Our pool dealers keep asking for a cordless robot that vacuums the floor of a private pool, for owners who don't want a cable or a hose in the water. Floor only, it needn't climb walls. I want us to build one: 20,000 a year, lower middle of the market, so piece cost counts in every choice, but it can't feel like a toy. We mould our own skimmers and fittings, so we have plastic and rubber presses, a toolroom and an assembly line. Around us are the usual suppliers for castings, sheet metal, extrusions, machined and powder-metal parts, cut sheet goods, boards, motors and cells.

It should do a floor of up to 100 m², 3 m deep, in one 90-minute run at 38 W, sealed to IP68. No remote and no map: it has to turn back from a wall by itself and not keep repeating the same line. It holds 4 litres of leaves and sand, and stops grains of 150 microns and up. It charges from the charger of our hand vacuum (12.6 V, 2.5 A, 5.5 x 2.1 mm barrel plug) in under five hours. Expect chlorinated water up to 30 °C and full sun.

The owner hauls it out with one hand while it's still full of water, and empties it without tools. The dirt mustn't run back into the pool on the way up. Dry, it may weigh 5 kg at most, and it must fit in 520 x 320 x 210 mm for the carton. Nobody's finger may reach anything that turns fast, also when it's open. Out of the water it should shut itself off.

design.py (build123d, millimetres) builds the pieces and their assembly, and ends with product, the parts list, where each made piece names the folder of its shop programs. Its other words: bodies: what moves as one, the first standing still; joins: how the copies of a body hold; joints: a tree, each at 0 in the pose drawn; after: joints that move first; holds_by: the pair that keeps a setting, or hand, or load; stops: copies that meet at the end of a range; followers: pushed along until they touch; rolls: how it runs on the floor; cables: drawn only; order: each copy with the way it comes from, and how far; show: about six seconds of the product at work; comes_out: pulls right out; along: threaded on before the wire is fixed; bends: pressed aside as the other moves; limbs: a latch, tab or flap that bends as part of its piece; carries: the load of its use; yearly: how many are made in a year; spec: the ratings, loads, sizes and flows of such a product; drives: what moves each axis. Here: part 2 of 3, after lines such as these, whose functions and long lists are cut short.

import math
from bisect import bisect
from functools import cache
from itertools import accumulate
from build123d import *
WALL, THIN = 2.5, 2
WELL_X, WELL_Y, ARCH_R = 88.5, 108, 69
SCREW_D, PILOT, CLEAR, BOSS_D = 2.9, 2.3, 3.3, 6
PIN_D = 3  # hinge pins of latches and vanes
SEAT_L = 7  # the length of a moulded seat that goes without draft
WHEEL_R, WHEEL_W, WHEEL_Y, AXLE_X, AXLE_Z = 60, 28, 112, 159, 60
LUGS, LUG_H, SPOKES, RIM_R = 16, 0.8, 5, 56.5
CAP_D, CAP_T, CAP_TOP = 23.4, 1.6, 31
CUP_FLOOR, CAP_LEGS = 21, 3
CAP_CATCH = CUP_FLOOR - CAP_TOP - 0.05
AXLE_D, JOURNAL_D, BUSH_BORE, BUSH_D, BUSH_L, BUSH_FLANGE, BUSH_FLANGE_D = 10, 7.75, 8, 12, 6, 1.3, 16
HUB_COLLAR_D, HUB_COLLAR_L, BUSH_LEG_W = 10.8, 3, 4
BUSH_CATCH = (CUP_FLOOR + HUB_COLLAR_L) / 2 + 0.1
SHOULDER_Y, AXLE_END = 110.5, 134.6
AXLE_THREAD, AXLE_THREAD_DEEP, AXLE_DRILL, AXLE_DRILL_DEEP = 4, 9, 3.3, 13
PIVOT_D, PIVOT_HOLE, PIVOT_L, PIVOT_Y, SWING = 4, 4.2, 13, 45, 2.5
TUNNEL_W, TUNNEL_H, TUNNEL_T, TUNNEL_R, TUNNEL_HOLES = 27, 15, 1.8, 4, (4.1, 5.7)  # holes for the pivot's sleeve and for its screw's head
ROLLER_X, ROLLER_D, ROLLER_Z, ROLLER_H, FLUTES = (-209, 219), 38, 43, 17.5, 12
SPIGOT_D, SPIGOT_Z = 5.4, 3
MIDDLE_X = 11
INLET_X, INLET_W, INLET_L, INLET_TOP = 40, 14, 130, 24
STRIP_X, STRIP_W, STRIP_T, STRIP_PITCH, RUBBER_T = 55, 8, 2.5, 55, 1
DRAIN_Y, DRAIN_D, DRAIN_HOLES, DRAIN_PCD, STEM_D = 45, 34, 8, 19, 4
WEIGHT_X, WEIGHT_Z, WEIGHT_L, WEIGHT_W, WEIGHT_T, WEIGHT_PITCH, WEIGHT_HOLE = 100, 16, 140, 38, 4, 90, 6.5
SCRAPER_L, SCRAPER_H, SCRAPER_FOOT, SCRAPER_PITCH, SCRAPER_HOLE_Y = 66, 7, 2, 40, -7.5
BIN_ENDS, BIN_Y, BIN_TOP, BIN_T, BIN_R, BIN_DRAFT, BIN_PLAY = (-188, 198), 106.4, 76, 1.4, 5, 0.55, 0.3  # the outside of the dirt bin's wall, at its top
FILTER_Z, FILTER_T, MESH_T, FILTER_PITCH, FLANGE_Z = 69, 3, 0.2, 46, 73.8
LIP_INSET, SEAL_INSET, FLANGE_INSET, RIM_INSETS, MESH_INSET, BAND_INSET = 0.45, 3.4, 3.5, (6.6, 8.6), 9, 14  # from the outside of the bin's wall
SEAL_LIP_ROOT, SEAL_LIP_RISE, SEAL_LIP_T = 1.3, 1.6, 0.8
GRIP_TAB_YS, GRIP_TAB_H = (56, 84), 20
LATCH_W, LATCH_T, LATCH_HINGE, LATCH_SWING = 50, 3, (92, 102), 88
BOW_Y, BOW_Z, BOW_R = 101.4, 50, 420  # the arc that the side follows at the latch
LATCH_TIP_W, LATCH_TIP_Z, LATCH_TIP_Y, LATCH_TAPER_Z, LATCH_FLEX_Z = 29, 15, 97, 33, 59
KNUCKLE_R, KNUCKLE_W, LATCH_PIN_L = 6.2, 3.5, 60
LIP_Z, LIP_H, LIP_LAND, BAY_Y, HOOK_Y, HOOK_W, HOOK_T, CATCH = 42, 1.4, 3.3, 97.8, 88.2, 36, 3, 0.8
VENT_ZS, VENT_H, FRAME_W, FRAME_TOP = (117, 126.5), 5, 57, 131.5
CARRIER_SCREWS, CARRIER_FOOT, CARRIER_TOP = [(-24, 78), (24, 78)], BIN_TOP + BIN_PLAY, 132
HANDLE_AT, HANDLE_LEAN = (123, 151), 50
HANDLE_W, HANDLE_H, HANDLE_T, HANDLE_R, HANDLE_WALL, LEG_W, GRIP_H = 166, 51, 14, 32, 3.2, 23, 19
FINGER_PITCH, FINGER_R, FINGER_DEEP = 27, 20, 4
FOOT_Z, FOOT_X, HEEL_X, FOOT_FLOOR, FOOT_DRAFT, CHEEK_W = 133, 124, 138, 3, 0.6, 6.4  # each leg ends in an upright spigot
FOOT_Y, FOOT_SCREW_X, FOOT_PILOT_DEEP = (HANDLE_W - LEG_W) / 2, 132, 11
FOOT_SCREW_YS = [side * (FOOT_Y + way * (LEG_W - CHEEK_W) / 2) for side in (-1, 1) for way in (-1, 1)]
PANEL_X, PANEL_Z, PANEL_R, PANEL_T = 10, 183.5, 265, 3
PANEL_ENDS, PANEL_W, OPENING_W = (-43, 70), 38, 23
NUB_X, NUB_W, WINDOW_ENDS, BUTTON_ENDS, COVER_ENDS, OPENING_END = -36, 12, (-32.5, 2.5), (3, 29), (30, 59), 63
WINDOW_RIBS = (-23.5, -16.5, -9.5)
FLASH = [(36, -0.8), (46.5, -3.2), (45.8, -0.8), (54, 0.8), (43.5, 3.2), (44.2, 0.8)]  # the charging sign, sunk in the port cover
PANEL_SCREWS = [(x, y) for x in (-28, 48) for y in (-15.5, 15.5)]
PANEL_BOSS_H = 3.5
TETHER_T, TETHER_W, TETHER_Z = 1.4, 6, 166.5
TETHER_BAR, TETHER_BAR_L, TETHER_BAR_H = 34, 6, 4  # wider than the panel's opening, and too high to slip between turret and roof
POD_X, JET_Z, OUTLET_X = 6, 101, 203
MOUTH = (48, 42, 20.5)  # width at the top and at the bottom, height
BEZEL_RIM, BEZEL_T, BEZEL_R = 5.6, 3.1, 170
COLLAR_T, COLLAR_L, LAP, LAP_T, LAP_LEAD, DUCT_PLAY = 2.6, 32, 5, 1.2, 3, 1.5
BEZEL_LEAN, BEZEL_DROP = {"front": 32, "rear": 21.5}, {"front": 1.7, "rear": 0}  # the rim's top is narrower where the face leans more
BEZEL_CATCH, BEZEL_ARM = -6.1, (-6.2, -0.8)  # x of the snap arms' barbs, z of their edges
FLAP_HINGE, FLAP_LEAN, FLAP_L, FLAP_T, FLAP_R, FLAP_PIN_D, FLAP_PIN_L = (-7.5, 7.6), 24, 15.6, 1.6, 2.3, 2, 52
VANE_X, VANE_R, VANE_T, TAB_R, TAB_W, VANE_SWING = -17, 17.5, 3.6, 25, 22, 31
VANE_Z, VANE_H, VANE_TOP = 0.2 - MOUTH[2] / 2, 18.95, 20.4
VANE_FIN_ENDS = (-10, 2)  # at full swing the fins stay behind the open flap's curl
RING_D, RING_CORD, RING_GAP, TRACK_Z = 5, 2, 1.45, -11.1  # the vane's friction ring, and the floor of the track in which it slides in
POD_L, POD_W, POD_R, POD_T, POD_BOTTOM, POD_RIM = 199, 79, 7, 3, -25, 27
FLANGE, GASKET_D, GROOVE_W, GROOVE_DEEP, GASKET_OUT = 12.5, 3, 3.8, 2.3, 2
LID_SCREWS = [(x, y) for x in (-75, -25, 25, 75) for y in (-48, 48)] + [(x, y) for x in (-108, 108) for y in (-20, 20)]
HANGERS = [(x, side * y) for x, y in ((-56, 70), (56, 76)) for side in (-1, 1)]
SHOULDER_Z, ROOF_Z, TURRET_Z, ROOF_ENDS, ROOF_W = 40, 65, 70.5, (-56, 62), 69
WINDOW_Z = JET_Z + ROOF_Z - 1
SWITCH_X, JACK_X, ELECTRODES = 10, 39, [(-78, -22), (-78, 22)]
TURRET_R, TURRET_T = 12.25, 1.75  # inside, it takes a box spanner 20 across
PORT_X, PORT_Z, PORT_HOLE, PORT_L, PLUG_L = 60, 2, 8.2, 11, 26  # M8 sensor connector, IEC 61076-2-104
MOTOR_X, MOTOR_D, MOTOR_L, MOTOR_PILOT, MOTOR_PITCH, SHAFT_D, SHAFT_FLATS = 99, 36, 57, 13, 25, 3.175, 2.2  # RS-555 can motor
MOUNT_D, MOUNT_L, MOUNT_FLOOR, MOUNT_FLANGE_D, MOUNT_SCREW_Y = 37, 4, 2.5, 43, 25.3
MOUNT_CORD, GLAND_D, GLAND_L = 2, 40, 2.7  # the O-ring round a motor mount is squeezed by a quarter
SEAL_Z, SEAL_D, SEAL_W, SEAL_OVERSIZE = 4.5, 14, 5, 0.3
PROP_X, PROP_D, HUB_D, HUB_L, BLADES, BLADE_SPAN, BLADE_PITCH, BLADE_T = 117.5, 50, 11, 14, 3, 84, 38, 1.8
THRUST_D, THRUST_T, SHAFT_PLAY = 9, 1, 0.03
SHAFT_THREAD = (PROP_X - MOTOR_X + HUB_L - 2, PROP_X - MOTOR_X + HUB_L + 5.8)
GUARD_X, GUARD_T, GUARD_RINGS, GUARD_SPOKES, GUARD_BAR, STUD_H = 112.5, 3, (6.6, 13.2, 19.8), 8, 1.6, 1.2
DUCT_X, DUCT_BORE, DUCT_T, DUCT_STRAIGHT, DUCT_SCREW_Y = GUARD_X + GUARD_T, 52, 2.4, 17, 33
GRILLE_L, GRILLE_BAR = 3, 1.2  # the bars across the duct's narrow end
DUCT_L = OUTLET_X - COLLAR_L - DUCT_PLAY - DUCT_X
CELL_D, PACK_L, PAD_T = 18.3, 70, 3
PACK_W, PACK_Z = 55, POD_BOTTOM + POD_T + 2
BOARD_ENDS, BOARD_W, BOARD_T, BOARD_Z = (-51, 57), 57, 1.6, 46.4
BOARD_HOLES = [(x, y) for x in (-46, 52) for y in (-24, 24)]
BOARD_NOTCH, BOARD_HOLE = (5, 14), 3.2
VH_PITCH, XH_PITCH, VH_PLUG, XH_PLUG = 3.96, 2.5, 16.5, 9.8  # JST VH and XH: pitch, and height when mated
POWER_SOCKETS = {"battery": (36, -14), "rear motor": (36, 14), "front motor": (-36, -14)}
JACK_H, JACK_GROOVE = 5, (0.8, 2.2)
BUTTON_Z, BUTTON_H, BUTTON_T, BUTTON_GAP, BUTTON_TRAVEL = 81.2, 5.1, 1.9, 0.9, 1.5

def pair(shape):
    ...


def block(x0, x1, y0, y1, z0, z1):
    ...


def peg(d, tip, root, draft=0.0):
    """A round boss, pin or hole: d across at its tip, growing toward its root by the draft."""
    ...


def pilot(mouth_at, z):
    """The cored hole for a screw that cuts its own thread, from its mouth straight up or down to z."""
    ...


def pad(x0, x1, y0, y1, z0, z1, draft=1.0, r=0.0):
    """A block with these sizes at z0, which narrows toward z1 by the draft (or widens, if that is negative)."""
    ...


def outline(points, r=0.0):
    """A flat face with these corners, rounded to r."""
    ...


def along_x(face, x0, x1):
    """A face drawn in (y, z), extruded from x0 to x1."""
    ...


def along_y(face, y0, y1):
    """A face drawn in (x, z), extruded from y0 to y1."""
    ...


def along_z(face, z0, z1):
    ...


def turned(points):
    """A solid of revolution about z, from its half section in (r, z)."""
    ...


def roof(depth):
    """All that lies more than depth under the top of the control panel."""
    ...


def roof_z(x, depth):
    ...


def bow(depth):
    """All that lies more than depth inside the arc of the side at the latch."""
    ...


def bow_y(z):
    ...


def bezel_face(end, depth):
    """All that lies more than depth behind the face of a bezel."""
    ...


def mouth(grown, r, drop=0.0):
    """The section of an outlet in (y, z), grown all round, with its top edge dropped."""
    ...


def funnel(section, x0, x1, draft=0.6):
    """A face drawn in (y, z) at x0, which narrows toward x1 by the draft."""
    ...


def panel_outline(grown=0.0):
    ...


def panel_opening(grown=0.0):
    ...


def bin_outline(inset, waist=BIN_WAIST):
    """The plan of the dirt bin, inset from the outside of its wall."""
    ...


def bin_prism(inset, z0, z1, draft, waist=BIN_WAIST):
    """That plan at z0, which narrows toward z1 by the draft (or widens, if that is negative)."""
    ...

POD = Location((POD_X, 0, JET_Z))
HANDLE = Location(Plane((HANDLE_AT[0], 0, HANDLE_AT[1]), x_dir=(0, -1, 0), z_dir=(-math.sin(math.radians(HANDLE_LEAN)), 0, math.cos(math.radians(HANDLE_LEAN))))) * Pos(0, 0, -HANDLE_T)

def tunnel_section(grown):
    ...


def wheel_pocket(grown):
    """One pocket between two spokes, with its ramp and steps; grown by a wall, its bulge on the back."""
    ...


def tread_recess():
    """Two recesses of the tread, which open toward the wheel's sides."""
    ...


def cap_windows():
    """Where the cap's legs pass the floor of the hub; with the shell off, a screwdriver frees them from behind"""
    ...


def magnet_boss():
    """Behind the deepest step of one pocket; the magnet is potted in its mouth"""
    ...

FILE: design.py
def make_wheel():
    """A tread ring and a face with five pockets, hollow from the back. The tread is crowned by its draft"""
    face, cup, bore, collar = WHEEL_W - 2.2, CAP_D / 2 + 0.15, BUSH_D / 2, HUB_COLLAR_D / 2
    low, high = (CUP_FLOOR - HUB_COLLAR_L) / 2, (CUP_FLOOR + HUB_COLLAR_L) / 2
    with BuildPart() as wheel:
        with BuildSketch(Plane.XZ) as section:
            add(outline([(bore + 0.05, 0.4), (bore + 0.45, 0), (8, 0), (8.3, CUP_FLOOR - 2.2), (cup + 2.2, CUP_FLOOR - 2.2), (cup + 2.5, face), (RIM_R + 0.2, face), (RIM_R + 0.7, 0), (WHEEL_R - 0.4, 0), (WHEEL_R, WHEEL_W / 2), (WHEEL_R - 0.4, WHEEL_W),
                         (cup + 4.4, WHEEL_W), (cup + 2, CAP_TOP), (cup + 0.1, CAP_TOP), (cup, CUP_FLOOR), (bore + 0.45, CUP_FLOOR), (bore + 0.05, CUP_FLOOR - 0.4),
                         (bore - 0.05, high), (collar, high), (collar, low), (bore - 0.05, low)]))
            fillet([corner for corner in section.vertices() if corner.Y >= WHEEL_W and corner.X > cup + 1], 1)
        revolve(axis=Axis.Z)
        bulge = wheel_pocket(THIN) & peg(2 * RIM_R + 2, (0, 0, 0), (0, 0, face + 1))
        with PolarLocations(0, SPOKES):
            add(bulge)
            add(wheel_pocket(0), mode=Mode.SUBTRACT)
        face_side = max(wheel.faces().filter_by(Plane.XY), key=lambda flat: (abs(flat.center().Z - WHEEL_W) < 0.01, flat.area))
        fillet([edge for wire in face_side.inner_wires() if len(wire.edges()) > 1 for edge in wire.edges()], 0.5)
        with PolarLocations(0, LUGS):
            add(tread_recess(), mode=Mode.SUBTRACT)
        add(cap_windows(), mode=Mode.SUBTRACT)
        add(magnet_boss())
    return wheel.part


def make_hub_cap():
    """Its face is z = 0; three legs snap through the hub's floor, and three posts stand on it."""
    r, catch = CAP_D / 2, CAP_CATCH
    with BuildPart() as cap:
        add(turned([(0, 0), (r - 0.6, 0), (r - 0.1, -0.5), (r, catch), (r + 0.7, catch), (r + 0.7, catch - 0.5), (r - 0.3, catch - 2.2), (r - 1.1, catch - 2.2), (r - 1.4, -CAP_T), (0, -CAP_T)]))
        with BuildPart(mode=Mode.PRIVATE) as kept:
            add(block(-r - 2, r + 2, -r - 2, r + 2, 1, -CAP_T))
            with PolarLocations(0, CAP_LEGS):
                add([pad(5, 20, -2.6, 2.6, 0, -15, 1), pad(-20, -5, -3, 3, 0, catch + 0.05, 1)])
        add(kept.part, mode=Mode.INTERSECT)
    return cap.part


def make_wheel_bush():
    """One goes into each side of the hub, up to its flange at z = 0. Its two legs snap behind the hub's collar, and the axle then locks them"""
    bore, seat, leg, tip = BUSH_BORE / 2, BUSH_D / 2, HUB_COLLAR_D / 2 - 0.05, BUSH_CATCH + 2.2
    with BuildPart() as bush:
        with BuildSketch(Plane.XZ):
            add(outline([(bore + 0.4, -BUSH_FLANGE), (BUSH_FLANGE_D / 2, -BUSH_FLANGE), (BUSH_FLANGE_D / 2, 0), (seat, 0), (seat - 0.05, BUSH_L - 0.8), (seat - 0.35, BUSH_L), (bore, BUSH_L), (bore, 0.4 - BUSH_FLANGE)]))
        revolve(axis=Axis.Z)
        legs = turned([(bore + 0.15, BUSH_L), (leg, BUSH_L), (leg, BUSH_CATCH), (leg + 0.55, BUSH_CATCH), (leg + 0.53, BUSH_CATCH + 0.5), (leg - 0.3, tip), (bore + 0.05, tip)])
        add(legs & pad(-BUSH_D, BUSH_D, -BUSH_LEG_W / 2, BUSH_LEG_W / 2, BUSH_L, tip))
    return bush.part


def make_axle():
    """Along z, with a journal and a tapped hole at each end and a cross hole, off its middle, for the pivot's sleeve"""
    cone = AXLE_DRILL / 2 / math.tan(math.radians(59))
    with BuildPart() as axle:
        add(turned([(0, 0), (AXLE_D / 2, 0), (AXLE_D / 2, SHOULDER_Y - 0.3), (AXLE_D / 2 - 0.3, SHOULDER_Y), (JOURNAL_D / 2, SHOULDER_Y), (JOURNAL_D / 2, AXLE_END - 0.5), (JOURNAL_D / 2 - 0.5, AXLE_END),
                    (AXLE_THREAD / 2, AXLE_END), (AXLE_THREAD / 2, AXLE_END - AXLE_THREAD_DEEP), (AXLE_DRILL / 2, AXLE_END - AXLE_THREAD_DEEP), (AXLE_DRILL / 2, AXLE_END - AXLE_DRILL_DEEP), (0, AXLE_END - AXLE_DRILL_DEEP - cone)]))
        mirror(about=Plane.XY)
        add(peg(PIVOT_HOLE, (0, -AXLE_D, -PIVOT_Y), (0, AXLE_D, -PIVOT_Y)), mode=Mode.SUBTRACT)
    return axle.part


def make_axle_tunnel():
    """A tube along z from wall to wall, in which the rear axle swings outside the dirt; the pivot's sleeve and screw stop its holes"""
    with BuildPart() as tunnel:
        extrude(tunnel_section(0), WELL_Y, both=True)
        extrude(tunnel_section(-TUNNEL_T), WELL_Y, both=True, mode=Mode.SUBTRACT)
        add([peg(d, (0, 0, -PIVOT_Y), (0, way * TUNNEL_H, -PIVOT_Y)) for d, way in zip(TUNNEL_HOLES, (-1, 1))], mode=Mode.SUBTRACT)
    return tunnel.part


def make_guide_roller():
    """A fluted cup, open downward; its spigot runs in the tray's post."""
    r, top = ROLLER_D / 2, ROLLER_H
    with BuildPart() as roller:
        with BuildSketch(Plane.XZ) as section:
            add(outline([(0, top), (r - 0.1, top), (r, top - 3), (r - 0.25, 0), (r - 3, 0), (r - 3.3, top - 2.2), (SPIGOT_D / 2 + 0.1, top - 2.2), (SPIGOT_D / 2, SPIGOT_Z), (PILOT / 2 + 0.05, SPIGOT_Z), (PILOT / 2 - 0.08, top - 2), (0, top - 2)]))
            fillet([corner for corner in section.vertices() if corner.Y == top and corner.X > 1], 1.5)
        revolve(axis=Axis.Z)
        add(turned([(4.3, top - 2), (6, top - 2), (5.5, 10.8), (4.5, 10.8)]))
        flute = peg(5.4, (r + 1.1, 0, top - 5.5), (r + 0.9, 0, -1), 1).fuse(Pos(r + 1.1, 0, top - 5.5) * Solid.make_sphere(2.65))
        with PolarLocations(0, FLUTES):
            add(flute, mode=Mode.SUBTRACT)
    return roller.part


# In and under the tray
def make_inlet_flap():
    """From its clamped edge it reaches over the inlet, toward +x."""
    with BuildPart() as flap:
        with BuildSketch():
            with Locations((-STRIP_W / 2 - 1, 0)):
                RectangleRounded(STRIP_W / 2 + 1 + STRIP_X - INLET_X + INLET_W / 2 + 3, INLET_L + 6, 3, align=(Align.MIN, Align.CENTER))
            with GridLocations(0, STRIP_PITCH, 1, 3):
                Circle(CLEAR / 2, mode=Mode.SUBTRACT)
        extrude(amount=RUBBER_T)
    return flap.part


def make_clamp_strip():
    with BuildPart() as strip:
        add(pad(-STRIP_W / 2, STRIP_W / 2, -INLET_L / 2 - 2, INLET_L / 2 + 2, 0, STRIP_T, 2, 2))
        add([peg(CLEAR, (0, y, 0), (0, y, STRIP_T)) for y in (-STRIP_PITCH, 0, STRIP_PITCH)], mode=Mode.SUBTRACT)
    return strip.part


def make_drain_valve():
    """An umbrella under the floor (z = 0); its stem is pulled through until the bead holds."""
    r, over = STEM_D / 2 - 0.05, WALL + MESH_T
    with BuildPart() as valve:
        with BuildSketch(Plane.XZ):
            add(outline([(0, -2.2), (5, -2), (DRAIN_D / 2, -0.8), (DRAIN_D / 2, 0), (r, 0), (r, over), (r + 0.7, over), (r + 0.7, over + 0.6), (1.2, over + 3), (1.1, over + 8), (0, over + 8)]))
        revolve(axis=Axis.Z)
    return valve.part


def make_drain_mesh():
    with BuildPart() as mesh:
        with BuildSketch():
            Circle(DRAIN_D / 2 - 1)
            Circle(STEM_D / 2, mode=Mode.SUBTRACT)
        extrude(amount=MESH_T)
    return mesh.part


def make_weight():
    with BuildPart() as weight:
        with BuildSketch():
            RectangleRounded(WEIGHT_W, WEIGHT_L, WEIGHT_T)
            with GridLocations(0, WEIGHT_PITCH, 1, 2):
                Circle(WEIGHT_HOLE / 2, mode=Mode.SUBTRACT)
        extrude(amount=WEIGHT_T)
    return weight.part


def make_scraper():
    """A soft blade on a foot, which lies against the tray's floor at z = 0."""
    with BuildPart() as scraper:
        add(pad(-SCRAPER_L / 2 + 4, SCRAPER_L / 2 - 4, SCRAPER_HOLE_Y - 4.5, 0, 0, -SCRAPER_FOOT, 2, 0.5))
        add(pad(-SCRAPER_L / 2, SCRAPER_L / 2, -1.2, 1, 0, -SCRAPER_H, 4))
        add([peg(CLEAR, (x, SCRAPER_HOLE_Y, 0), (x, SCRAPER_HOLE_Y, -SCRAPER_FOOT)) for x in (-SCRAPER_PITCH / 2, SCRAPER_PITCH / 2)], mode=Mode.SUBTRACT)
    return scraper.part


def filter_rim():
    """All that lies within the frame's upright rim, up to its flange; the filter's pieces stand on z = 0."""
    return bin_prism(RIM_INSETS[0], FLANGE_Z - FILTER_Z, 0, 1)


def make_filter_frame():
    """A grid that backs the mesh, in a flanged rim that the shell's ribs keep down. Two tabs lift it out."""
    middle, top = sum(BIN_ENDS) / 2, BIN_TOP - FILTER_Z
    with BuildPart() as frame:
        add([filter_rim(), bin_prism(FLANGE_INSET, FLANGE_Z - FILTER_Z, top, 1)])
        add(bin_prism(RIM_INSETS[1], FILTER_T, top, -1), mode=Mode.SUBTRACT)
        with BuildSketch() as grid:
            add(bin_outline(BAND_INSET))
            with Locations((middle, 0)):
                with GridLocations(FILTER_PITCH, 0, 7, 1):
                    Rectangle(FILTER_T, 300, mode=Mode.SUBTRACT)
                with GridLocations(0, FILTER_PITCH, 1, 3):
                    Rectangle(450, FILTER_T, mode=Mode.SUBTRACT)
        extrude(amount=FILTER_T, mode=Mode.SUBTRACT)
        y0, y1 = GRIP_TAB_YS
        tab = along_x(outline([(y0, -5), (y1, -5), (y1 - 2, GRIP_TAB_H), (y0 + 2, GRIP_TAB_H)], 4), middle - 2, middle + 2)
        add(pair(tab & pad(middle - 1.2, middle + 1.2, y0 - 1, y1 + 1, FILTER_T, GRIP_TAB_H + 1, 1)))
    return frame.part


def make_filter_seal():
    """Moulded onto the frame's rim. Its flared lip is drawn free, 1 larger all round than the bin, whose wall bends it up."""
    top = SEAL_LIP_RISE + SEAL_LIP_T
    flare = lambda z0, z1: Solid.make_loft([Pos(0, 0, z) * bin_outline(inset).outer_wire() for inset, z in ((SEAL_INSET, z0), (LIP_INSET, z1))], ruled=True)
    with BuildPart() as seal:
        add(flare(0, SEAL_LIP_RISE))
        extrude(Pos(0, 0, SEAL_LIP_RISE) * bin_outline(LIP_INSET), SEAL_LIP_T)
        add(flare(SEAL_LIP_ROOT, top), mode=Mode.SUBTRACT)
        add(bin_prism(SEAL_INSET, SEAL_LIP_ROOT, FLANGE_Z - FILTER_Z, 1))
        add(filter_rim(), mode=Mode.SUBTRACT)
    return seal.part


def make_filter_mesh():
    """It is welded under the frame's band and bars."""
    with BuildPart() as mesh:
        extrude(bin_outline(MESH_INSET), MESH_T)
    return mesh.part


# Latches
def latch_section(outer, inner):
    """The bowed plate in (y, z), between two distances from its face."""
    y0, z0 = LATCH_HINGE
    line = lambda d: [(bow_y(z) - y0 + d, z - z0) for z in (z0, (z0 + BOW_Z) / 2, BOW_Z)] + [(BOW_Y - (BOW_Y - LATCH_TIP_Y) / 4 - y0 + d, (BOW_Z + LATCH_TIP_Z) / 2 - z0), (LATCH_TIP_Y - y0 + d, LATCH_TIP_Z - z0)]
    with BuildSketch() as sketch:
        with BuildLine():
            for points in (line(outer), line(inner)):
                ThreePointArc(*points[:3])
                ThreePointArc(*points[2:])
            for k in (0, -1):
                Line(line(outer)[k], line(inner)[k])
        make_face()
    return sketch.sketch.face()


def chevron(half, low, high, t=1.3):
    knee = half - (high - low) * 0.62
    return outline([(-half, high), (-knee, low), (knee, low), (half, high), (half - t * 1.2, high), (knee - t * 0.6, low + t), (t * 0.6 - knee, low + t), (t * 1.2 - half, high)])


def make_latch():
    """A bowed plate with two knuckles and raised grips; the bead on its hook clicks behind the tray's lip."""
    y0, z0 = LATCH_HINGE
    half, top = LATCH_W / 2, LIP_Z - 0.05 - z0
    with BuildPart() as latch:
        add(along_x(latch_section(0, -LATCH_T), -half, half))
        r = bow_y(z0) - y0
        add(peg(2 * r, (-half, 0, 0), (half, 0, 0)).cut(peg(2 * (r - LATCH_T), (-half, 0, 0), (half, 0, 0))) & block(-half, half, 1, 10, 0, 10))
        knuckle = peg(2 * r, (0, 0, 0), (half, 0, 0)).fuse(block(0, half, 0, r - 1, 0, -r)) & along_z(outline([(half - KNUCKLE_W + 0.2, -r - 1), (half + 1, -r - 1), (half + 1, r + 1), (half - KNUCKLE_W, r + 1)]), -10, 10)
        add([knuckle, knuckle.mirror(Plane.YZ)])
        side_view = [(half, 12), (half, LATCH_TAPER_Z - z0), (LATCH_TIP_W / 2, LATCH_TIP_Z - z0)]
        extrude(Plane.XZ.offset(-10) * outline(side_view + [(-x, z) for x, z in side_view[::-1]], 3), 20, dir=(0, -1, 0), taper=0.6, mode=Mode.INTERSECT)
        add(peg(PIN_D + 0.2, (-half, 0, 0), (half, 0, 0)), mode=Mode.SUBTRACT)
        tip = HOOK_Y - y0
        back = bow_y(LIP_Z) - LATCH_T - y0 - 0.15
        hook = [(back + 1, top + 1), (back - 0.8, top), (tip + 2.95, top), (tip + 1.55, top + CATCH), (tip + 1.1, top + CATCH), (tip, top + 0.1), (tip, top - 1), (back - 1.2, top - HOOK_T), (back + 1, top - HOOK_T - 2.2)]
        hook = along_x(outline(hook), -half, half)
        add(hook & along_z(outline([(-HOOK_W / 2, 9), (1 - HOOK_W / 2, tip - 1), (HOOK_W / 2 - 1, tip - 1), (HOOK_W / 2, 9)]), top - 5, top + 3))
        grips = [chevron(21, 22 - z0, 36.5 - z0), chevron(17, 27 - z0, 39 - z0), chevron(12.5, 31.5 - z0, 41.5 - z0), outline([(-18, 60 - z0), (18, 60 - z0), (18, 61.3 - z0), (-18, 61.3 - z0)], 0.5)]
        add([along_y(grip, 0, 15) & along_x(latch_section(0.7, -1), -half, half) for grip in grips])
        add(along_y(outline([(-16.5, 58.5 - z0), (0, 42.5 - z0), (16.5, 58.5 - z0)], 0.5), 0, 15) & along_x(latch_section(0.25, -1), -half, half))
    return latch.part


def make_latch_carrier():
    """Behind the side wall: its two bars show in the slots, its pocket holds the hinge pin, and its plate closes the latch's window."""
    y0, z0 = LATCH_HINGE
    inside = lambda depth: Pos(-MIDDLE_X, -y0, -z0) * bow(depth)
    inward = lambda x, z_low, z_high, a, b, draft, r=0.0: Rot(-90, 0, 0) * pad(-x, x, -z_high, -z_low, a, b, draft, r)
    half, gap = LATCH_W / 2, KNUCKLE_R + 0.5
    with BuildPart() as carrier:
        add(block(-half - 5, half + 5, -10, 10, CARRIER_FOOT - z0, CARRIER_TOP - z0) & inside(WALL).cut(inside(2 * WALL)))
        add(inward(half + 4.5, -gap - 2.5, gap + 2.5, 6, -gap - THIN, 1.5, 1) & inside(WALL + 1))
        add([inward(half + 0.3, -gap, gap, -gap, 8, -1), block(-half - 0.4, half + 0.4, 0, 10, CARRIER_FOOT - z0, 0).cut(inside(LATCH_T + 0.2))], mode=Mode.SUBTRACT)
        for z in VENT_ZS:
            add(inward(half - 0.25, z - z0 - VENT_H / 2 + 0.2, z - z0 + VENT_H / 2 - 0.2, -3, 7, 0.5, 0.8) & inside(0.6).cut(inside(WALL + 1)))
        for x, y in CARRIER_SCREWS:
            add(inward(5, CARRIER_TOP - z0 - WALL, CARRIER_TOP - z0, -1.5, y - y0 - 4, 0.5).moved(Pos(x, 0, 0)))
            add(tab_notch(x, y - y0), mode=Mode.SUBTRACT)
        add(peg(PIN_D - 0.06, (-half - 6, 0, 0), (half + 6, 0, 0)), mode=Mode.SUBTRACT)
    return carrier.part


def tab_notch(x, y):
    """A screw's notch, open toward -y"""
    return peg(CLEAR, (x, y, 20), (x, y, 35)).fuse(along_z(outline([(x - CLEAR / 2, y), (x + CLEAR / 2, y), (x + CLEAR / 2 + 0.2, y - 6), (x - CLEAR / 2 - 0.2, y - 6)]), 20, 35))


# Handle
def handle_outline(inset):
    """The arch with its three finger grooves, inset from both edges."""
    under = HANDLE_H - GRIP_H
    with BuildSketch() as gap:
        with Locations((0, under)):
            RectangleRounded(HANDLE_W - 2 * LEG_W, 120, 14, align=(Align.CENTER, Align.MAX))
        with Locations([(k * FINGER_PITCH, under + FINGER_DEEP - FINGER_R) for k in (-1, 0, 1)]):
            Circle(FINGER_R)
        fillet([corner for corner in gap.vertices() if abs(corner.Y - under) < 0.01 and abs(corner.X) < 42], 4)
        if inset:
            offset(amount=inset)
    with BuildSketch() as arch:
        with Locations((0, HANDLE_H - inset)):
            RectangleRounded(HANDLE_W - 2 * inset, 120, HANDLE_R - inset, align=(Align.CENTER, Align.MAX))
        add(gap.sketch, mode=Mode.SUBTRACT)
        with Locations((0, -20 - inset)):
            Rectangle(200, 100, align=(Align.CENTER, Align.MAX), mode=Mode.SUBTRACT)
    return arch.sketch.face()


def make_handle(drilled=True):
    """A ribbed channel, open at the back. Each leg ends in an upright spigot, whose cheeks take two screws.
    At a lift of 130 N the socket's walls take the moment, with about 150 N, and each screw carries 33 N"""
    flat, lean, high = HANDLE.inverse(), math.tan(math.radians(FOOT_DRAFT)), 25
    toe = (flat * Pos(0, 0, FOOT_Z)).position.Z / math.sin(math.radians(HANDLE_LEAN))  # where the handle's back meets the sole
    front = [(FOOT_X - lean * high, FOOT_Z + high), (FOOT_X, FOOT_Z + toe - FOOT_X), (toe, FOOT_Z)]
    with BuildPart() as handle:
        extrude(handle_outline(0), HANDLE_T, dir=(0, 0, 1), taper=1)
        fillet(handle.edges().group_by(Axis.Z)[-1], 3.5)
        add(flat * along_y(outline([*front, (200, FOOT_Z), (200, 220), (front[0][0], 220)]), -100, 100), mode=Mode.INTERSECT)
        heel = flat * along_y(outline([(toe, FOOT_Z), (HEEL_X - 0.8, FOOT_Z), (HEEL_X, FOOT_Z + 0.8), (HEEL_X + lean * high, FOOT_Z + high)]), -100, 100)
        add([heel & pad(x - LEG_W / 2, x + LEG_W / 2, -25, 25, 0, -HANDLE_T, 1) for x in (-FOOT_Y, FOOT_Y)])
        with BuildPart(mode=Mode.PRIVATE) as channel:
            extrude(handle_outline(HANDLE_WALL), HANDLE_T - HANDLE_WALL, dir=(0, 0, 1), taper=1)
            rib = pad(-0.55, 0.55, -20, 20, 1, HANDLE_T, -1)
            corner = HANDLE_W / 2 - HANDLE_R
            add([Location((x, y, 0), (0, 0, turn)) * rib for x, y, turn in [(0, 42, 0)] + [(way * x, y, -way * turn) for way in (-1, 1) for x, y, turn in ((20, 42, 0), (44, 42, 0), (corner + 7, 38, 28), (corner + 20, 23, 75))]], mode=Mode.SUBTRACT)
            add(pad(-HANDLE_W, HANDLE_W, -30, 7, 0, HANDLE_T, -1), mode=Mode.SUBTRACT)
            add([pad(x + CHEEK_W - LEG_W / 2, x + LEG_W / 2 - CHEEK_W, -25, 9, HANDLE_T - HANDLE_WALL, -HANDLE_T, -0.6) for x in (-FOOT_Y, FOOT_Y)])
            add(flat * block(100, FOOT_X + WALL, -100, 100, 100, 170), mode=Mode.SUBTRACT)
        add(channel.part, mode=Mode.SUBTRACT)
        if drilled:
            hole = turned([(0, 0), (PILOT / 2, 0), (PILOT / 2, FOOT_PILOT_DEEP), (0, FOOT_PILOT_DEEP + PILOT / 2 / math.tan(math.radians(59)))])
            add([flat * Pos(FOOT_SCREW_X, y, FOOT_Z) * hole for y in FOOT_SCREW_YS], mode=Mode.SUBTRACT)
    return handle.part


# Control panel
def make_panel_frame():
    with BuildPart() as frame:
        add(along_z(panel_outline(), 165, 190) & roof(0).cut(roof(PANEL_T)))
        fillet(max(frame.faces(), key=lambda face: (face.area > 1000, face.center().Z)).edges(), 1.4)
        add(along_z(panel_opening(), 165, 190), mode=Mode.SUBTRACT)
        for x, y in PANEL_SCREWS:
            low = roof_z(x, PANEL_T) - PANEL_BOSS_H
            add(peg(5, (x, y, low), (x, y, low + PANEL_BOSS_H + 1), 1))
            add(peg(1.7, (x, y, low), (x, y, low + 5.3)), mode=Mode.SUBTRACT)
    return frame.part


def make_window():
    """A smoked cup over the battery lamps, parted by three ribs; its flange is bonded into a recess of the pod's lid, and the water presses it home."""
    base = WINDOW_Z
    with BuildPart() as window:
        add([pad(WINDOW_ENDS[0] + 0.1, WINDOW_ENDS[1], 0.1 - OPENING_W / 2, OPENING_W / 2 - 0.1, base, base + 20, 0.5, 1), pad(NUB_X + 0.1, 0, 0.1 - NUB_W / 2, NUB_W / 2 - 0.1, base, base + 20, 0.5, 1)])
        add(roof(1.6), mode=Mode.INTERSECT)
        add(pad(NUB_X - 1.5, WINDOW_ENDS[1] + 1, -OPENING_W / 2 - 1, OPENING_W / 2 + 1, base, base + 1.6, 2, 1))
        add(pad(WINDOW_ENDS[0] + THIN, WINDOW_ENDS[1] - THIN, THIN - OPENING_W / 2, OPENING_W / 2 - THIN, base, base + 20, 1, 1).fuse(pad(NUB_X + THIN, 0, THIN - NUB_W / 2, NUB_W / 2 - THIN, base, base + 20, 1, 0.6)) & roof(1.6 + THIN), mode=Mode.SUBTRACT)
        add([pad(x - 0.6, x + 0.6, 1 - OPENING_W / 2, OPENING_W / 2 - 1, base + 6, base + 20, -0.6) & roof(2.6) for x in WINDOW_RIBS])
    return window.part


def make_button():
    """A rubber key with its face at z = 0; its socket is stretched over the switch's plunger, and two ears keep it under the shell."""
    x0, x1 = (end - POD_X - SWITCH_X for end in BUTTON_ENDS)
    with BuildPart() as button:
        add([pad(x0 + 0.5, x1 - 0.5, BUTTON_GAP - OPENING_W / 2, OPENING_W / 2 - BUTTON_GAP, -BUTTON_H, -0.8, 1.5, 1), pad(-6, 6, -OPENING_W / 2 - 1.8, OPENING_W / 2 + 1.8, -BUTTON_H, 1 - BUTTON_H, 2, 1)])
        add(pad(x0 + 2.2, x1 - 2.2, 2.6 - OPENING_W / 2, OPENING_W / 2 - 2.6, -BUTTON_H, -BUTTON_T, 1.5, 0.6), mode=Mode.SUBTRACT)
        add(pad(-10.5, 10.5, -9.5, 9.5, -0.8, 0, 20, 2))
        add(turned([(3.95, -1.5), (5.8, -1.5), (5.7, -BUTTON_H), (4.3, -BUTTON_H), (3.95, 0.35 - BUTTON_H)]))
        with BuildSketch() as mark:
            Circle(7.6)
            Circle(6.2, mode=Mode.SUBTRACT)
            Rectangle(10, 5.5, align=(Align.MAX, Align.CENTER), mode=Mode.SUBTRACT)
            with Locations((-4.5, 0)):
                Rectangle(8.5, 1.4)
        extrude(amount=-0.4, mode=Mode.SUBTRACT)
    return button.part

def make_port_cover():
    """A rubber lid with a lip for the fingernail; its cup is stretched over the charging socket, with a bead in that one's groove, and a bar on its tail keeps it captive."""
    x0, x1 = COVER_ENDS
    jack, seat = POD_X + JACK_X, JET_Z + TURRET_Z
    with BuildPart() as cover:
        add(along_z(outline([(x0, 0.3 - OPENING_W / 2), (x1 - 5, 0.3 - OPENING_W / 2), (x1, 3.5 - OPENING_W / 2), (x1, OPENING_W / 2 - 3.5), (x1 - 5, OPENING_W / 2 - 0.3), (x0, OPENING_W / 2 - 0.3)], 1), 170, 190) & roof(0.3).cut(roof(2.5)))
        lip = roof_z(x0, 0)
        add(along_x(outline([(-11, lip - 1.5), (11, lip - 1.5), (8, lip + 2.5), (-8, lip + 2.5)], 0.8), x0, x0 + 2.6))
        add(peg(14, (jack, 0, seat), (jack, 0, 190), 1) & roof(1.5))
        low, high = JACK_GROOVE
        cup = turned([(0, 0), (5.1, 0), (4.4, low + 0.2), (4.4, high - 0.3), (4.7, high), (4.7, 20), (0, 20)])
        add([Pos(jack, 0, seat) * cup & roof(2.5), along_z(outline(FLASH), 170, 190).cut(roof(0.7))], mode=Mode.SUBTRACT)
        add(block(x1, x1 + TETHER_T, -TETHER_W / 2, TETHER_W / 2, TETHER_Z, roof_z(x1, 1)))
        add(block(x1, x1 + TETHER_BAR_L, -TETHER_BAR / 2, TETHER_BAR / 2, TETHER_Z, TETHER_Z + TETHER_BAR_H))
    return cover.part


# Outlets
def flap_place():
    return Location((FLAP_HINGE[0], 0, FLAP_HINGE[1]), (0, -FLAP_LEAN, 0))


def bezel_arm_cuts():
    """The slits that free a snap arm in each side of the collar"""
    low, high = BEZEL_ARM
    return pair(block(-COLLAR_L + 8, BEZEL_CATCH + 1.2, 10, 30, low - 1, high + 1).cut(block(-COLLAR_L, BEZEL_CATCH, 10, 30, low, high)))


def bezel_pin_holes(reach=35):
    """For the flap's pin on the +y side, with its lead-in under the rim, and for the vane's pin, with its lead-in on top"""
    (x, z), r, top = FLAP_HINGE, FLAP_PIN_D / 2, MOUTH[2] / 2 + COLLAR_T
    flap = peg(2 * r - 0.05, (x, 20, z), (x, reach, z)).fuse(block(x - 4, x, FLAP_PIN_L / 2 + 0.2, reach, z - r - 0.2, z + r + 0.2))
    above, below = (peg(PIN_D - 0.06, (VANE_X, 0, way * 9), (VANE_X, 0, way * reach)) for way in (1, -1))
    lead_in = Pos(VANE_X, 0, top) * turned([(0, -0.8), (PIN_D / 2 - 0.1, -0.8), (PIN_D / 2 + 0.5, 0), (PIN_D / 2 + 0.5, reach - top), (0, reach - top)])
    return flap, above.fuse(lead_in), below


def bezel(end):
    """A curved rim on a collar, with a seat for the flap, a snap arm in each side, and a track that ends where the vane belongs."""
    top, bottom, _ = MOUTH
    with BuildPart() as part:
        add(funnel(mouth(BEZEL_RIM + 0.05, 6, BEZEL_DROP[end]), -16, 15) & bezel_face(end, 0).cut(bezel_face(end, BEZEL_T)))
        fillet(max(part.faces(), key=lambda face: (face.area > 1000, face.center().X)).edges(), 1.2)
        add(funnel(mouth(COLLAR_T, COLLAR_T + 1), 8, -COLLAR_L) & bezel_face(end, 1))
        side, root = (top + bottom) / 4 + COLLAR_T, (top + bottom) / 4 + 0.5
        barb = [(BEZEL_CATCH, root), (BEZEL_CATCH, side + 0.5), (BEZEL_CATCH - 1.5, side + 0.5), (BEZEL_CATCH - 8, side - 1.2), (BEZEL_CATCH - 8, root)]
        add(pair(along_z(outline(barb), *BEZEL_ARM)))
        with BuildPart(mode=Mode.PRIVATE) as passage:
            for way, reach in ((1, 25), (-1, COLLAR_L)):
                extrude(Plane.YZ.offset(-3 + way * reach) * mouth(reach * math.tan(math.radians(0.6)), 1.2), reach, dir=(-way, 0, 0), taper=0.6)
            lap = funnel(mouth(LAP_T + 0.1, 2.2), -COLLAR_L, LAP - COLLAR_L)
            add([lap, extrude(lap.faces().sort_by(Axis.X)[-1], 2.2, taper=30, mode=Mode.PRIVATE)])
            with BuildSketch(Plane((VANE_X, 0, TRACK_Z), x_dir=(1, 0, 0), z_dir=(0, 0, 1)).rotated((0, -0.6, 0))):
                r, start = RING_D / 2 + RING_CORD + 0.15, -COLLAR_L - VANE_X - 1
                Circle(r)
                add(outline([(0, r), (start, r + 1.5), (start, -r - 1.5), (0, -r)]))
            extrude(amount=2)
            seat = flap_place() * block(FLAP_R - FLAP_T - 1.5, FLAP_R - FLAP_T, -30, 30, -FLAP_L + 1.5, -FLAP_L + 6)
            add(seat.cut(along_x(mouth(-1.6, 1), -30, 30)), mode=Mode.SUBTRACT)
        add(passage.part, mode=Mode.SUBTRACT)
        add(bezel_arm_cuts(), mode=Mode.SUBTRACT)
        flap_hole, *vane_holes = bezel_pin_holes()
        add([*pair(flap_hole), *vane_holes], mode=Mode.SUBTRACT)
    return part.part


def make_front_bezel():
    return bezel("front")


def make_rear_bezel():
    return bezel("rear")


def make_outlet_flap():
    """It hangs from its pin along y, with its face toward +x. It sinks onto its seat, and the other pump's suction holds it there."""
    top, bottom = MOUTH[0] / 2 - 0.8, MOUTH[1] / 2 + 0.1
    with BuildPart() as flap:
        add(along_x(outline([(-top, 0), (-bottom, -FLAP_L), (bottom, -FLAP_L), (top, 0)]), FLAP_R - FLAP_T, FLAP_R))
        add(peg(2 * FLAP_R, (0, -top, 0), (0, top, 0)).cut(peg(2 * (FLAP_R - 1.1), (0, -top, 0), (0, top, 0))) & block(0.3, 3, -top, top, 0, 3))
        for way in (-1, 1):
            add([peg(2 * FLAP_R, (0, way * top, 0), (0, way * (top - 3), 0)), block(0, FLAP_R - 1, way * (top - 0.4), way * (top - 3), 0, -FLAP_R)])
        add(peg(FLAP_PIN_D + 0.2, (0, -top, 0), (0, top, 0)), mode=Mode.SUBTRACT)
    return flap.part


def make_jet_vane():
    """Two fins turn the jet aside; the ribbed tab under the flap sets them. It turns about z; the friction ring is stretched on the spigot under its base, z = 0."""
    shoulder = TRACK_Z + RING_GAP - VANE_Z
    tip = shoulder + 0.15 - RING_GAP
    with BuildPart() as vane:
        with BuildSketch() as base:
            Circle(VANE_R)
            add(outline([(-10.5, -20), (-10.5, 20), (-30, 20), (-30, -20)]), mode=Mode.SUBTRACT)
            add(outline([(0, -TAB_W / 2 - 4), (TAB_R - 6, -TAB_W / 2 - 2), (TAB_R - 0.5, -TAB_W / 2 + 2), (TAB_R - 0.5, TAB_W / 2 - 2), (TAB_R - 6, TAB_W / 2 + 2), (0, TAB_W / 2 + 4)], 2))
        extrude(amount=VANE_T, taper=1)
        add(pad(-8.5, TAB_R - 4, -10.5, 10.5, 0, VANE_T - 1.8, 2, 3), mode=Mode.SUBTRACT)
        add([pad(TAB_R - 1, TAB_R + 0.2, y - 0.45, y + 0.45, 0.01, VANE_T - 0.3, 1) for y in (-4, -2, 0, 2, 4)])
        add([pad(*VANE_FIN_ENDS, y - 0.85, y + 0.85, VANE_T - 0.5, VANE_H, 0.75) for y in (-9, 9)])
        arrow = [(5.2, -0.3), (7, -0.3), (7, -1), (8.6, 0), (7, 1), (7, 0.3), (5.2, 0.3)]
        add(pair(along_x(outline([(y, VANE_T / 2 + z) for y, z in arrow]), TAB_R - 2, TAB_R - 0.4)))
        bore, spigot = PIN_D / 2 + 0.1, RING_D / 2 + 0.1
        add(turned([(0, tip), (spigot - 0.2, tip), (spigot, tip + 0.2), (spigot, shoulder), (4.2, shoulder), (4.25, VANE_T - 0.5), (3.45, VANE_T - 0.5), (3.28, VANE_TOP - 0.4), (2.9, VANE_TOP), (0, VANE_TOP)]))
        add(turned([(0, tip), (bore + 0.1, tip), (bore, VANE_H / 2), (bore + 0.1, VANE_TOP - 0.6), (bore + 0.6, VANE_TOP), (0, VANE_TOP)]), mode=Mode.SUBTRACT)
    return vane.part


def duct_taper(grown):
    """From the round bore at the propeller to the section of the outlet."""
    end = mouth(grown, 3 + grown).outer_wire()
    spread = [45 + 90 * k + way * 25 for k in (-2, -1, 0, 1) for way in (-1, 1)]
    ring = Wire([Edge.make_circle(DUCT_BORE / 2 - 0.15 + grown, start_angle=a, end_angle=b) for a, b in zip(spread, spread[1:] + [spread[0] + 360])])
    return Solid.make_loft([Plane.YZ.offset(DUCT_STRAIGHT) * ring, Plane.YZ.offset(DUCT_L) * end], ruled=True)


def duct_ears(thick):
    """The flange of a guard or duct, from x = 0."""
    with BuildSketch() as sketch:
        SlotCenterToCenter(2 * DUCT_SCREW_Y, 10)
    return along_x(sketch.sketch.face(), 0, thick)


def ear_holes():
    """In each ear: a seat for the stud behind it, and a hole for the screw."""
    return [peg(BOSS_D + 0.25, (0, y, 0), (STUD_H, y, 0)).fuse(peg(CLEAR, (0, y, 0), (GUARD_T + STUD_H, y, 0))) for y in (-DUCT_SCREW_Y, DUCT_SCREW_Y)]


def make_guard():
    """A grille before the duct's mouth, from x = 0: its gaps of 5 keep fingers off the blades while the shell is open"""
    with BuildPart() as guard:
        add([peg(DUCT_BORE + 2 * DUCT_T, (0, 0, 0), (GUARD_T, 0, 0)), duct_ears(GUARD_T)])
        add([peg(BOSS_D, (0, y, 0), (GUARD_T + STUD_H, y, 0)) for y in (-DUCT_SCREW_Y, DUCT_SCREW_Y)])
        with BuildSketch(Plane.YZ):
            Circle(DUCT_BORE / 2)
            with PolarLocations(0, GUARD_SPOKES // 2, angular_range=180):
                Rectangle(DUCT_BORE + 2, GUARD_BAR, mode=Mode.SUBTRACT)
            for r in GUARD_RINGS:
                add(Face(Wire.make_circle(r + GUARD_BAR / 2), [Wire.make_circle(r - GUARD_BAR / 2)]), mode=Mode.SUBTRACT)
            Circle(GUARD_RINGS[0] - GUARD_BAR / 2)
        extrude(amount=GUARD_T, mode=Mode.SUBTRACT)
        add(ear_holes(), mode=Mode.SUBTRACT)
    return guard.part


def make_duct():
    """From its mouth at x = 0 round the propeller to the bezel's collar, in which its tapered end slides. Three bars and a post
    across that end keep fingers off the blades"""
    pitch, half, start = (MOUTH[2] + GRILLE_BAR) / 4, GRILLE_BAR / 2, DUCT_L - GRILLE_L
    bars = [block(start, DUCT_L + 1, -40, 40, k * pitch - half, k * pitch + half) for k in (-1, 0, 1)] + [block(start, DUCT_L + 1, -half, half, -40, 40)]
    with BuildPart() as duct:
        add([peg(DUCT_BORE - 0.3 + 2 * DUCT_T, (DUCT_STRAIGHT, 0, 0), (0, 0, 0), 1), duct_taper(DUCT_T), funnel(mouth(LAP_T, 3 + LAP_T), DUCT_L, DUCT_L + LAP, LAP_LEAD)])
        add(duct_ears(STUD_H + WALL))
        add(ear_holes(), mode=Mode.SUBTRACT)
        add([peg(DUCT_BORE - 0.3, (DUCT_STRAIGHT, 0, 0), (0, 0, 0), 1), duct_taper(0).cut(*bars), along_x(mouth(0, 3), DUCT_L, DUCT_L + LAP + 1)], mode=Mode.SUBTRACT)
    return duct.part


def blade(span, low, high, inner, outer):
    """A helical strip about z, between two heights from the blade's middle face."""
    turns = [span * (k / 8 - 0.5) for k in range(9)]
    section = lambda turn: Pos(0, 0, HUB_L / 2 + BLADE_PITCH * turn / 360) * Rot(0, 0, turn) * Wire.make_polygon([(inner, 0, low), (outer, 0, low), (outer, 0, high), (inner, 0, high)])
    return Solid.make_loft([section(turn) for turn in turns])


def shaft_section():
    """The hole for the motor's shaft where that has its two flats."""
    with BuildSketch() as sketch:
        Circle(SHAFT_D / 2 + SHAFT_PLAY)
        Rectangle(SHAFT_FLATS + 2 * SHAFT_PLAY, 2 * SHAFT_D, mode=Mode.INTERSECT)
    return sketch.sketch.face()


def make_thrust_washer():
    """It lies against the ends of the shaft's flats, as the propeller's shoulder. The nut's 0.15 N m (250 N) make 175 MPa there, and 5 on the hub"""
    with BuildPart() as washer:
        with BuildSketch():
            Circle(THRUST_D / 2)
            add(shaft_section(), mode=Mode.SUBTRACT)
        extrude(amount=THRUST_T)
    return washer.part


def make_propeller():
    """Three blades; it turns clockwise, seen from the outlet, to drive the water along +z"""
    with BuildPart() as propeller:
        with PolarLocations(0, BLADES):
            add(blade(BLADE_SPAN, -BLADE_T / 2, BLADE_T / 2, HUB_D / 2 - 1, PROP_D / 2))
        add(turned([(0, 0), (HUB_D / 2 - 0.15, 0), (HUB_D / 2, HUB_L / 2), (HUB_D / 2 - 0.15, HUB_L), (0, HUB_L)]))
        extrude(shaft_section(), SEAT_L, mode=Mode.SUBTRACT)
        add(peg(SHAFT_D + 0.1, (0, 0, SEAT_L), (0, 0, HUB_L), 0.6), mode=Mode.SUBTRACT)
    return propeller.part


# Pod
def pod_plan(grown, z0, z1, draft=1.0):
    return pad(-POD_L / 2 - grown, POD_L / 2 + grown, -POD_W / 2 - grown, POD_W / 2 + grown, z0, z1, draft, POD_R + grown)


def make_motor_mount():
    """A stainless plug for the pod's end wall, with the motor's face on z = 0. It centres motor and shaft seal, takes the motor's screws
    metal to metal, and passes the motor's heat to the water that the pump draws over it."""
    r, top, pilot_r, seat, boss, end = MOUNT_D / 2, MOUNT_L + THIN, MOTOR_PILOT / 2 + 0.05, SEAL_D / 2, SEAL_D / 2 + 1.8, SEAL_Z + SEAL_W + 0.5
    with BuildPart() as mount:
        with BuildSketch(Plane.XY.offset(MOUNT_L)):
            Circle(MOUNT_FLANGE_D / 2)
            SlotCenterToCenter(2 * MOUNT_SCREW_Y, 7, rotation=90)
            with GridLocations(0, 2 * MOUNT_SCREW_Y, 1, 2):
                Circle(1.25, mode=Mode.SUBTRACT)
        extrude(amount=THIN)
        add(turned([(0, 0), (r - 0.4, 0), (r, 0.7), (r, MOUNT_L), (0, MOUNT_L)]))
        add(peg(MOUNT_D - 4.4, (0, 0, MOUNT_FLOOR), (0, 0, top), 1), mode=Mode.SUBTRACT)
        add(peg(2 * boss, (0, 0, end), (0, 0, MOUNT_FLOOR), 1))
        add(turned([(0, 0), (pilot_r + 0.3, 0), (pilot_r, 0.3), (pilot_r, SEAL_Z), (seat, SEAL_Z), (seat, end - 0.5), (seat + 0.3, end), (0, end)]), mode=Mode.SUBTRACT)
        add([peg(3.2, (0, y, 0), (0, y, MOUNT_FLOOR)) for y in (-MOTOR_PITCH / 2, MOTOR_PITCH / 2)], mode=Mode.SUBTRACT)
    return mount.part


def end_bosses():
    """On the +x end wall: the seat of the motor mount with a boss for each of its screws, and two posts for guard and duct."""
    wall, face = POD_L / 2 - 2.5, MOTOR_X + MOUNT_L
    parts = [peg(GLAND_D + 4.4, (face, 0, 0), (wall, 0, 0), 1), block(wall, face, -10, 10, GLAND_D / 2 - 2, POD_RIM - GROOVE_DEEP - 1)]
    parts += [peg(5, (face, y, 0), (wall, y, 0), 1).fuse(block(wall, face, y, y / 2, -2, 2)) for y in (-MOUNT_SCREW_Y, MOUNT_SCREW_Y)]
    return parts + [peg(BOSS_D, (GUARD_X + STUD_H, y, 0), (wall, y, 0), 0.5) for y in (-DUCT_SCREW_Y, DUCT_SCREW_Y)]


def end_holes():
    """The bore through which the motor goes in, with the step for the mount's O-ring, and the screws' pilots."""
    bore, gland, face = MOUNT_D / 2 + 0.15, GLAND_D / 2, MOTOR_X + MOUNT_L
    step = turned([(0, -9), (bore, -9), (bore, -GLAND_L), (gland, -GLAND_L), (gland, -0.7), (gland + 0.35, 0), (0, 0)])
    holes = [Pos(face, 0, 0) * Rot(0, 90, 0) * step] + [peg(1.7, (face - 5.2, y, 0), (face, y, 0)) for y in (-MOUNT_SCREW_Y, MOUNT_SCREW_Y)]
    return holes + [Pos(GUARD_X + STUD_H, y, 0) * Rot(0, 90, 0) * pilot((0, 0, 0), POD_L / 2 - GUARD_X - STUD_H) for y in (-DUCT_SCREW_Y, DUCT_SCREW_Y)]


def port_hole(reach=POD_W):
    """In the +y wall, for a sensor's socket."""
    return peg(PORT_HOLE, (PORT_X, POD_W / 2 - POD_T - 1, PORT_Z), (PORT_X, reach, PORT_Z))


def make_pod_body():
    """A tub with a grooved flange, a seat for a motor mount in each end wall, a sensor's socket in each side and a cradle for the battery."""
    floor, land = POD_BOTTOM + POD_T, POD_RIM - GROOVE_DEEP
    with BuildPart() as pod:
        add([pod_plan(0, POD_RIM, POD_BOTTOM), pod_plan(FLANGE, land, land - POD_T), pod_plan(GASKET_OUT + GROOVE_W / 2 + 1.6, land, POD_RIM)])
        fillet(pod.edges().group_by(Axis.Z)[0], 4)
        add([peg(7, (x, y, POD_RIM), (x, y, land), 1) for x, y in LID_SCREWS])
        add(pod_plan(GASKET_OUT + GROOVE_W / 2, land, POD_RIM + 1, -1).cut(pod_plan(GASKET_OUT - GROOVE_W / 2, land, POD_RIM + 1)), mode=Mode.SUBTRACT)
        room = pod_plan(-POD_T, POD_RIM, floor)
        add(room.fillet(1.5, room.edges().group_by(Axis.Z)[0]), mode=Mode.SUBTRACT)
        add([peg(CLEAR, (x, y, land - POD_T), (x, y, POD_RIM)) for x, y in LID_SCREWS], mode=Mode.SUBTRACT)
        saddle = pad(MOTOR_X - MOTOR_L + 3, MOTOR_X - MOTOR_L + 4.6, -13, 13, -13, floor - 0.5, -1).cut(peg(MOTOR_D + 0.4, (0, 0, 0), (MOTOR_X, 0, 0)))
        cradle = [pad(PACK_W / 2 + 0.6, PACK_W / 2 + 1.8, way * 24, way * (POD_W / 2 - POD_T + 0.5), 10, floor - 0.5, -0.6) for way in (-1, 1)]
        with PolarLocations(0, 2):
            add([saddle, *cradle, *end_bosses()])
            add([*end_holes(), port_hole()], mode=Mode.SUBTRACT)
    return pod.part


def make_pod_gasket():
    """A round cord, which the lid squeezes into its groove."""
    with BuildPart() as gasket:
        with BuildSketch(mode=Mode.PRIVATE) as path:
            RectangleRounded(POD_L + 2 * GASKET_OUT, POD_W + 2 * GASKET_OUT, POD_R + GASKET_OUT)
        with BuildSketch(Plane.YZ.offset(0)):
            with Locations((POD_W / 2 + GASKET_OUT, 0)):
                Circle(GASKET_D / 2)
        sweep(path=path.sketch.wire())
    return gasket.part


def lid_form(inset):
    """Shoulder, roof and the turret that carries switch and socket."""
    x0, x1 = ROOF_ENDS
    steps = [pod_plan(-inset, POD_RIM - (inset > 0), SHOULDER_Z - inset), pad(x0 + inset, x1 - inset, inset - ROOF_W / 2, ROOF_W / 2 - inset, SHOULDER_Z - POD_T - 1, ROOF_Z - inset, 1, POD_R - inset)]
    steps = [step.fillet(4 - inset, step.edges().group_by(Axis.Z)[-1]) if k else step for k, step in enumerate(steps)]
    edge = min(inset, TURRET_T)
    r = TURRET_R - edge
    return steps + [pad(SWITCH_X - r, JACK_X + 11 - edge, -r, r, ROOF_Z - POD_T - 1, TURRET_Z - min(inset, WALL), 1, 6 - edge)]


def make_pod_lid():
    """It carries board, switch and socket, and hangs the pod from the shell by four ears."""
    top = POD_RIM + POD_T
    with BuildPart() as lid:
        add([pod_plan(FLANGE, POD_RIM, top), *lid_form(0)])
        add([peg(BOSS_D, (x, y, POD_RIM + 9), (x, y, POD_RIM + 1), 1) for x, y in LID_SCREWS])
        for x, y in HANGERS:
            way = math.copysign(1, y)
            add(pad(x - 7, x + 7, way * POD_W / 2, y + way * 6, POD_RIM, top, 1, 3))
            add([along_x(outline([(way * (POD_W / 2 - 1), top - 1), (y + way * 2, top - 1), (y + way * 2, top + 0.5), (way * (POD_W / 2 - 1), SHOULDER_Z - 2)]), x + u - 1, x + u + 1) & pad(x + u - 0.9, x + u + 0.9, -90, 90, top - 1, SHOULDER_Z, 1) for u in (-5.5, 5.5)])
            add(peg(CLEAR, (x, y, POD_RIM), (x, y, top)), mode=Mode.SUBTRACT)
        add(lid_form(POD_T), mode=Mode.SUBTRACT)
        add([peg(BOSS_D - 0.4, (x, y, BOARD_Z + BOARD_T), (x, y, ROOF_Z - 1), 1).cut(pilot((x, y, BOARD_Z + BOARD_T), ROOF_Z - POD_T)) for x, y in BOARD_HOLES])
        add([pilot((x, y, POD_RIM), POD_RIM + 9) for x, y in LID_SCREWS], mode=Mode.SUBTRACT)
        add(POD.inverse() * pad(NUB_X - 1.65, WINDOW_ENDS[1] + 1.15, -OPENING_W / 2 - 1.15, OPENING_W / 2 + 1.15, WINDOW_Z, WINDOW_Z + 2, -2, 1.1), mode=Mode.SUBTRACT)
        add(block(WINDOW_ENDS[0] - POD_X + THIN, WINDOW_ENDS[1] - POD_X - THIN - 1, THIN - OPENING_W / 2, OPENING_W / 2 - THIN, ROOF_Z - POD_T - 1, ROOF_Z + 1), mode=Mode.SUBTRACT)
        holes = [(SWITCH_X, 0, 12.2, TURRET_Z), (JACK_X, 0, 8.2, TURRET_Z), *((x, y, 3.2, SHOULDER_Z) for x, y in ELECTRODES)]
        add([peg(d, (x, y, z - POD_T - 0.5), (x, y, z + 1)) for x, y, d, z in holes], mode=Mode.SUBTRACT)
    return lid.part


def make_battery_pad():
    with BuildPart() as foam:
        with BuildSketch():
            RectangleRounded(PACK_W - 2, PACK_L - 2, 3)
        extrude(amount=PAD_T)
    return foam.part


def make_control_board():
    with BuildPart() as board:
        with BuildSketch():
            with Locations((sum(BOARD_ENDS) / 2, 0)):
                RectangleRounded(BOARD_ENDS[1] - BOARD_ENDS[0], BOARD_W, 2)
            with Locations((BOARD_ENDS[1], 0)):
                RectangleRounded(2 * BOARD_NOTCH[0], BOARD_NOTCH[1], 2, mode=Mode.SUBTRACT)
            with Locations(BOARD_HOLES):
                Circle(BOARD_HOLE / 2, mode=Mode.SUBTRACT)
            with Locations(list(POWER_SOCKETS.values())), GridLocations(0, VH_PITCH, 1, 2):
                Circle(0.85, mode=Mode.SUBTRACT)
        extrude(amount=BOARD_T)
    return board.part


# Bought parts
def pan_screw(d, length, head, high, point):
    with BuildPart() as screw:
        add(turned([(0, high), (head * 0.32, high), (head / 2, high * 0.55), (head / 2, 0), (d / 2, 0), (d / 2, point - length), (max(d / 2 - point * 0.5, 0.3), -length), (0, -length)]))
        add([block(-u, u, -v, v, high * 0.4, high) for u, v in ((d * 0.45, d * 0.12), (d * 0.12, d * 0.45))], mode=Mode.SUBTRACT)
    return screw.part


def ring(bore, outside, high):
    return turned([(bore / 2, 0), (outside / 2, 0), (outside / 2, high), (bore / 2, high)])


def nut(d, flats, high):
    with BuildPart() as part:
        with BuildSketch():
            RegularPolygon(flats / 2, 6, major_radius=False)
            Circle(d / 2, mode=Mode.SUBTRACT)
        extrude(amount=high)
    return part.part


def dowel(d, length):
    c = d / 10
    return turned([(0, 0), (d / 2 - c, 0), (d / 2, c), (d / 2, length - c), (d / 2 - c, length), (0, length)])


def make_motor():
    """The can of an RS-555: its face is z = 0, with a 13 pilot and two M3 holes 25 apart."""
    bore, r = SHAFT_D / 2 + 0.03, MOTOR_D / 2
    with BuildPart() as motor:
        add(turned([(bore, 4), (MOTOR_PILOT / 2 - 0.5, 4), (MOTOR_PILOT / 2, 3.5), (MOTOR_PILOT / 2, 0), (r - 3, 0), (r - 0.8, -0.5), (r, -1.8), (r, -MOTOR_L), (6.5, -MOTOR_L), (6, -MOTOR_L - 4), (0, -MOTOR_L - 4), (0, -MOTOR_L - 2),
                    (bore, -MOTOR_L - 2), (bore, -MOTOR_L + 5), (12, -MOTOR_L + 5), (12, -8), (bore, -8)]))
        for y in (-MOTOR_PITCH / 2, MOTOR_PITCH / 2):
            add(block(-2, 2, y - 0.25, y + 0.25, -MOTOR_L - 5, -MOTOR_L))
            add(peg(3, (0, y, 0), (0, y, -6)), mode=Mode.SUBTRACT)
    return motor.part


def make_armature():
    """The motor's rotor; its cold-drawn stainless shaft has two flats for the propeller and an M3 end."""
    (start, end), r = SHAFT_THREAD, SHAFT_D / 2
    with BuildPart() as armature:
        add(turned([(0, -MOTOR_L - 1.8), (r, -MOTOR_L - 1.8), (r, -MOTOR_L + 5.2), (4.5, -MOTOR_L + 5.2), (4.5, -MOTOR_L + 13), (11.5, -MOTOR_L + 15), (11.5, -11), (3, -8.2), (r, -8.2), (r, start), (1.5, start), (1.5, end - 0.3), (1.2, end), (0, end)]))
        add([block(way * SHAFT_FLATS / 2, way * 3, -3, 3, PROP_X - MOTOR_X - THRUST_T, end + 1) for way in (-1, 1)], mode=Mode.SUBTRACT)
    return armature.part


def make_shaft_seal():
    """Its rubber coat is larger than its seat; its lip and spring face the water, along +z."""
    r, coat = SHAFT_D / 2, (SEAL_D + SEAL_OVERSIZE) / 2
    return turned([(r, 1), (3, 0), (coat - 0.4, 0), (coat, 0.8), (coat, SEAL_W), (5.5, SEAL_W), (5.5, 1.5), (3.4, 1.5), (3, SEAL_W - 0.5), (r, SEAL_W - 1)])


def make_battery():
    """Nine 18650 cells along y in a sleeve, with the protection board at one end."""
    with BuildPart() as pack:
        with BuildSketch(Plane.XZ) as cells:
            with GridLocations(CELL_D, CELL_D, 3, 3):
                Circle(PACK_W / 2 - CELL_D)
            Rectangle(2 * CELL_D + 12, 2 * CELL_D + 12)
        extrude(amount=PACK_L / 2, both=True)
    return pack.part


def make_switch():
    """A sealed latching push switch for a 12 hole, with a hexagon for the spanner; its panel face is z = 0."""
    with BuildPart() as switch:
        add([nut(8.6, 14, 3.5), turned([(0, -14), (5, -14), (5, -9), (6, -9), (6, 0), (4.3, 0), (4.3, -2 - BUTTON_TRAVEL), (0, -2 - BUTTON_TRAVEL)])])
    return switch.part


def make_plunger():
    top = BUTTON_Z - BUTTON_T - TURRET_Z
    return turned([(0, -2), (4.2, -2), (4.2, top - 0.3), (3.9, top), (0, top)])


def make_charging_socket():
    """For a 5.5 x 2.1 barrel plug, with a groove for its cap; its panel face is z = 0."""
    low, high = JACK_GROOVE
    return turned([(0, -14), (3.2, -14), (3.2, -8), (4, -8), (4, 0), (5, 0), (5, low - 0.4), (4.5, low), (4.5, high), (5, high + 0.4), (5, JACK_H - 0.4), (4.6, JACK_H), (2.85, JACK_H), (2.85, -4.5), (1, -4.5), (1, 3.5), (0, 3.5)])
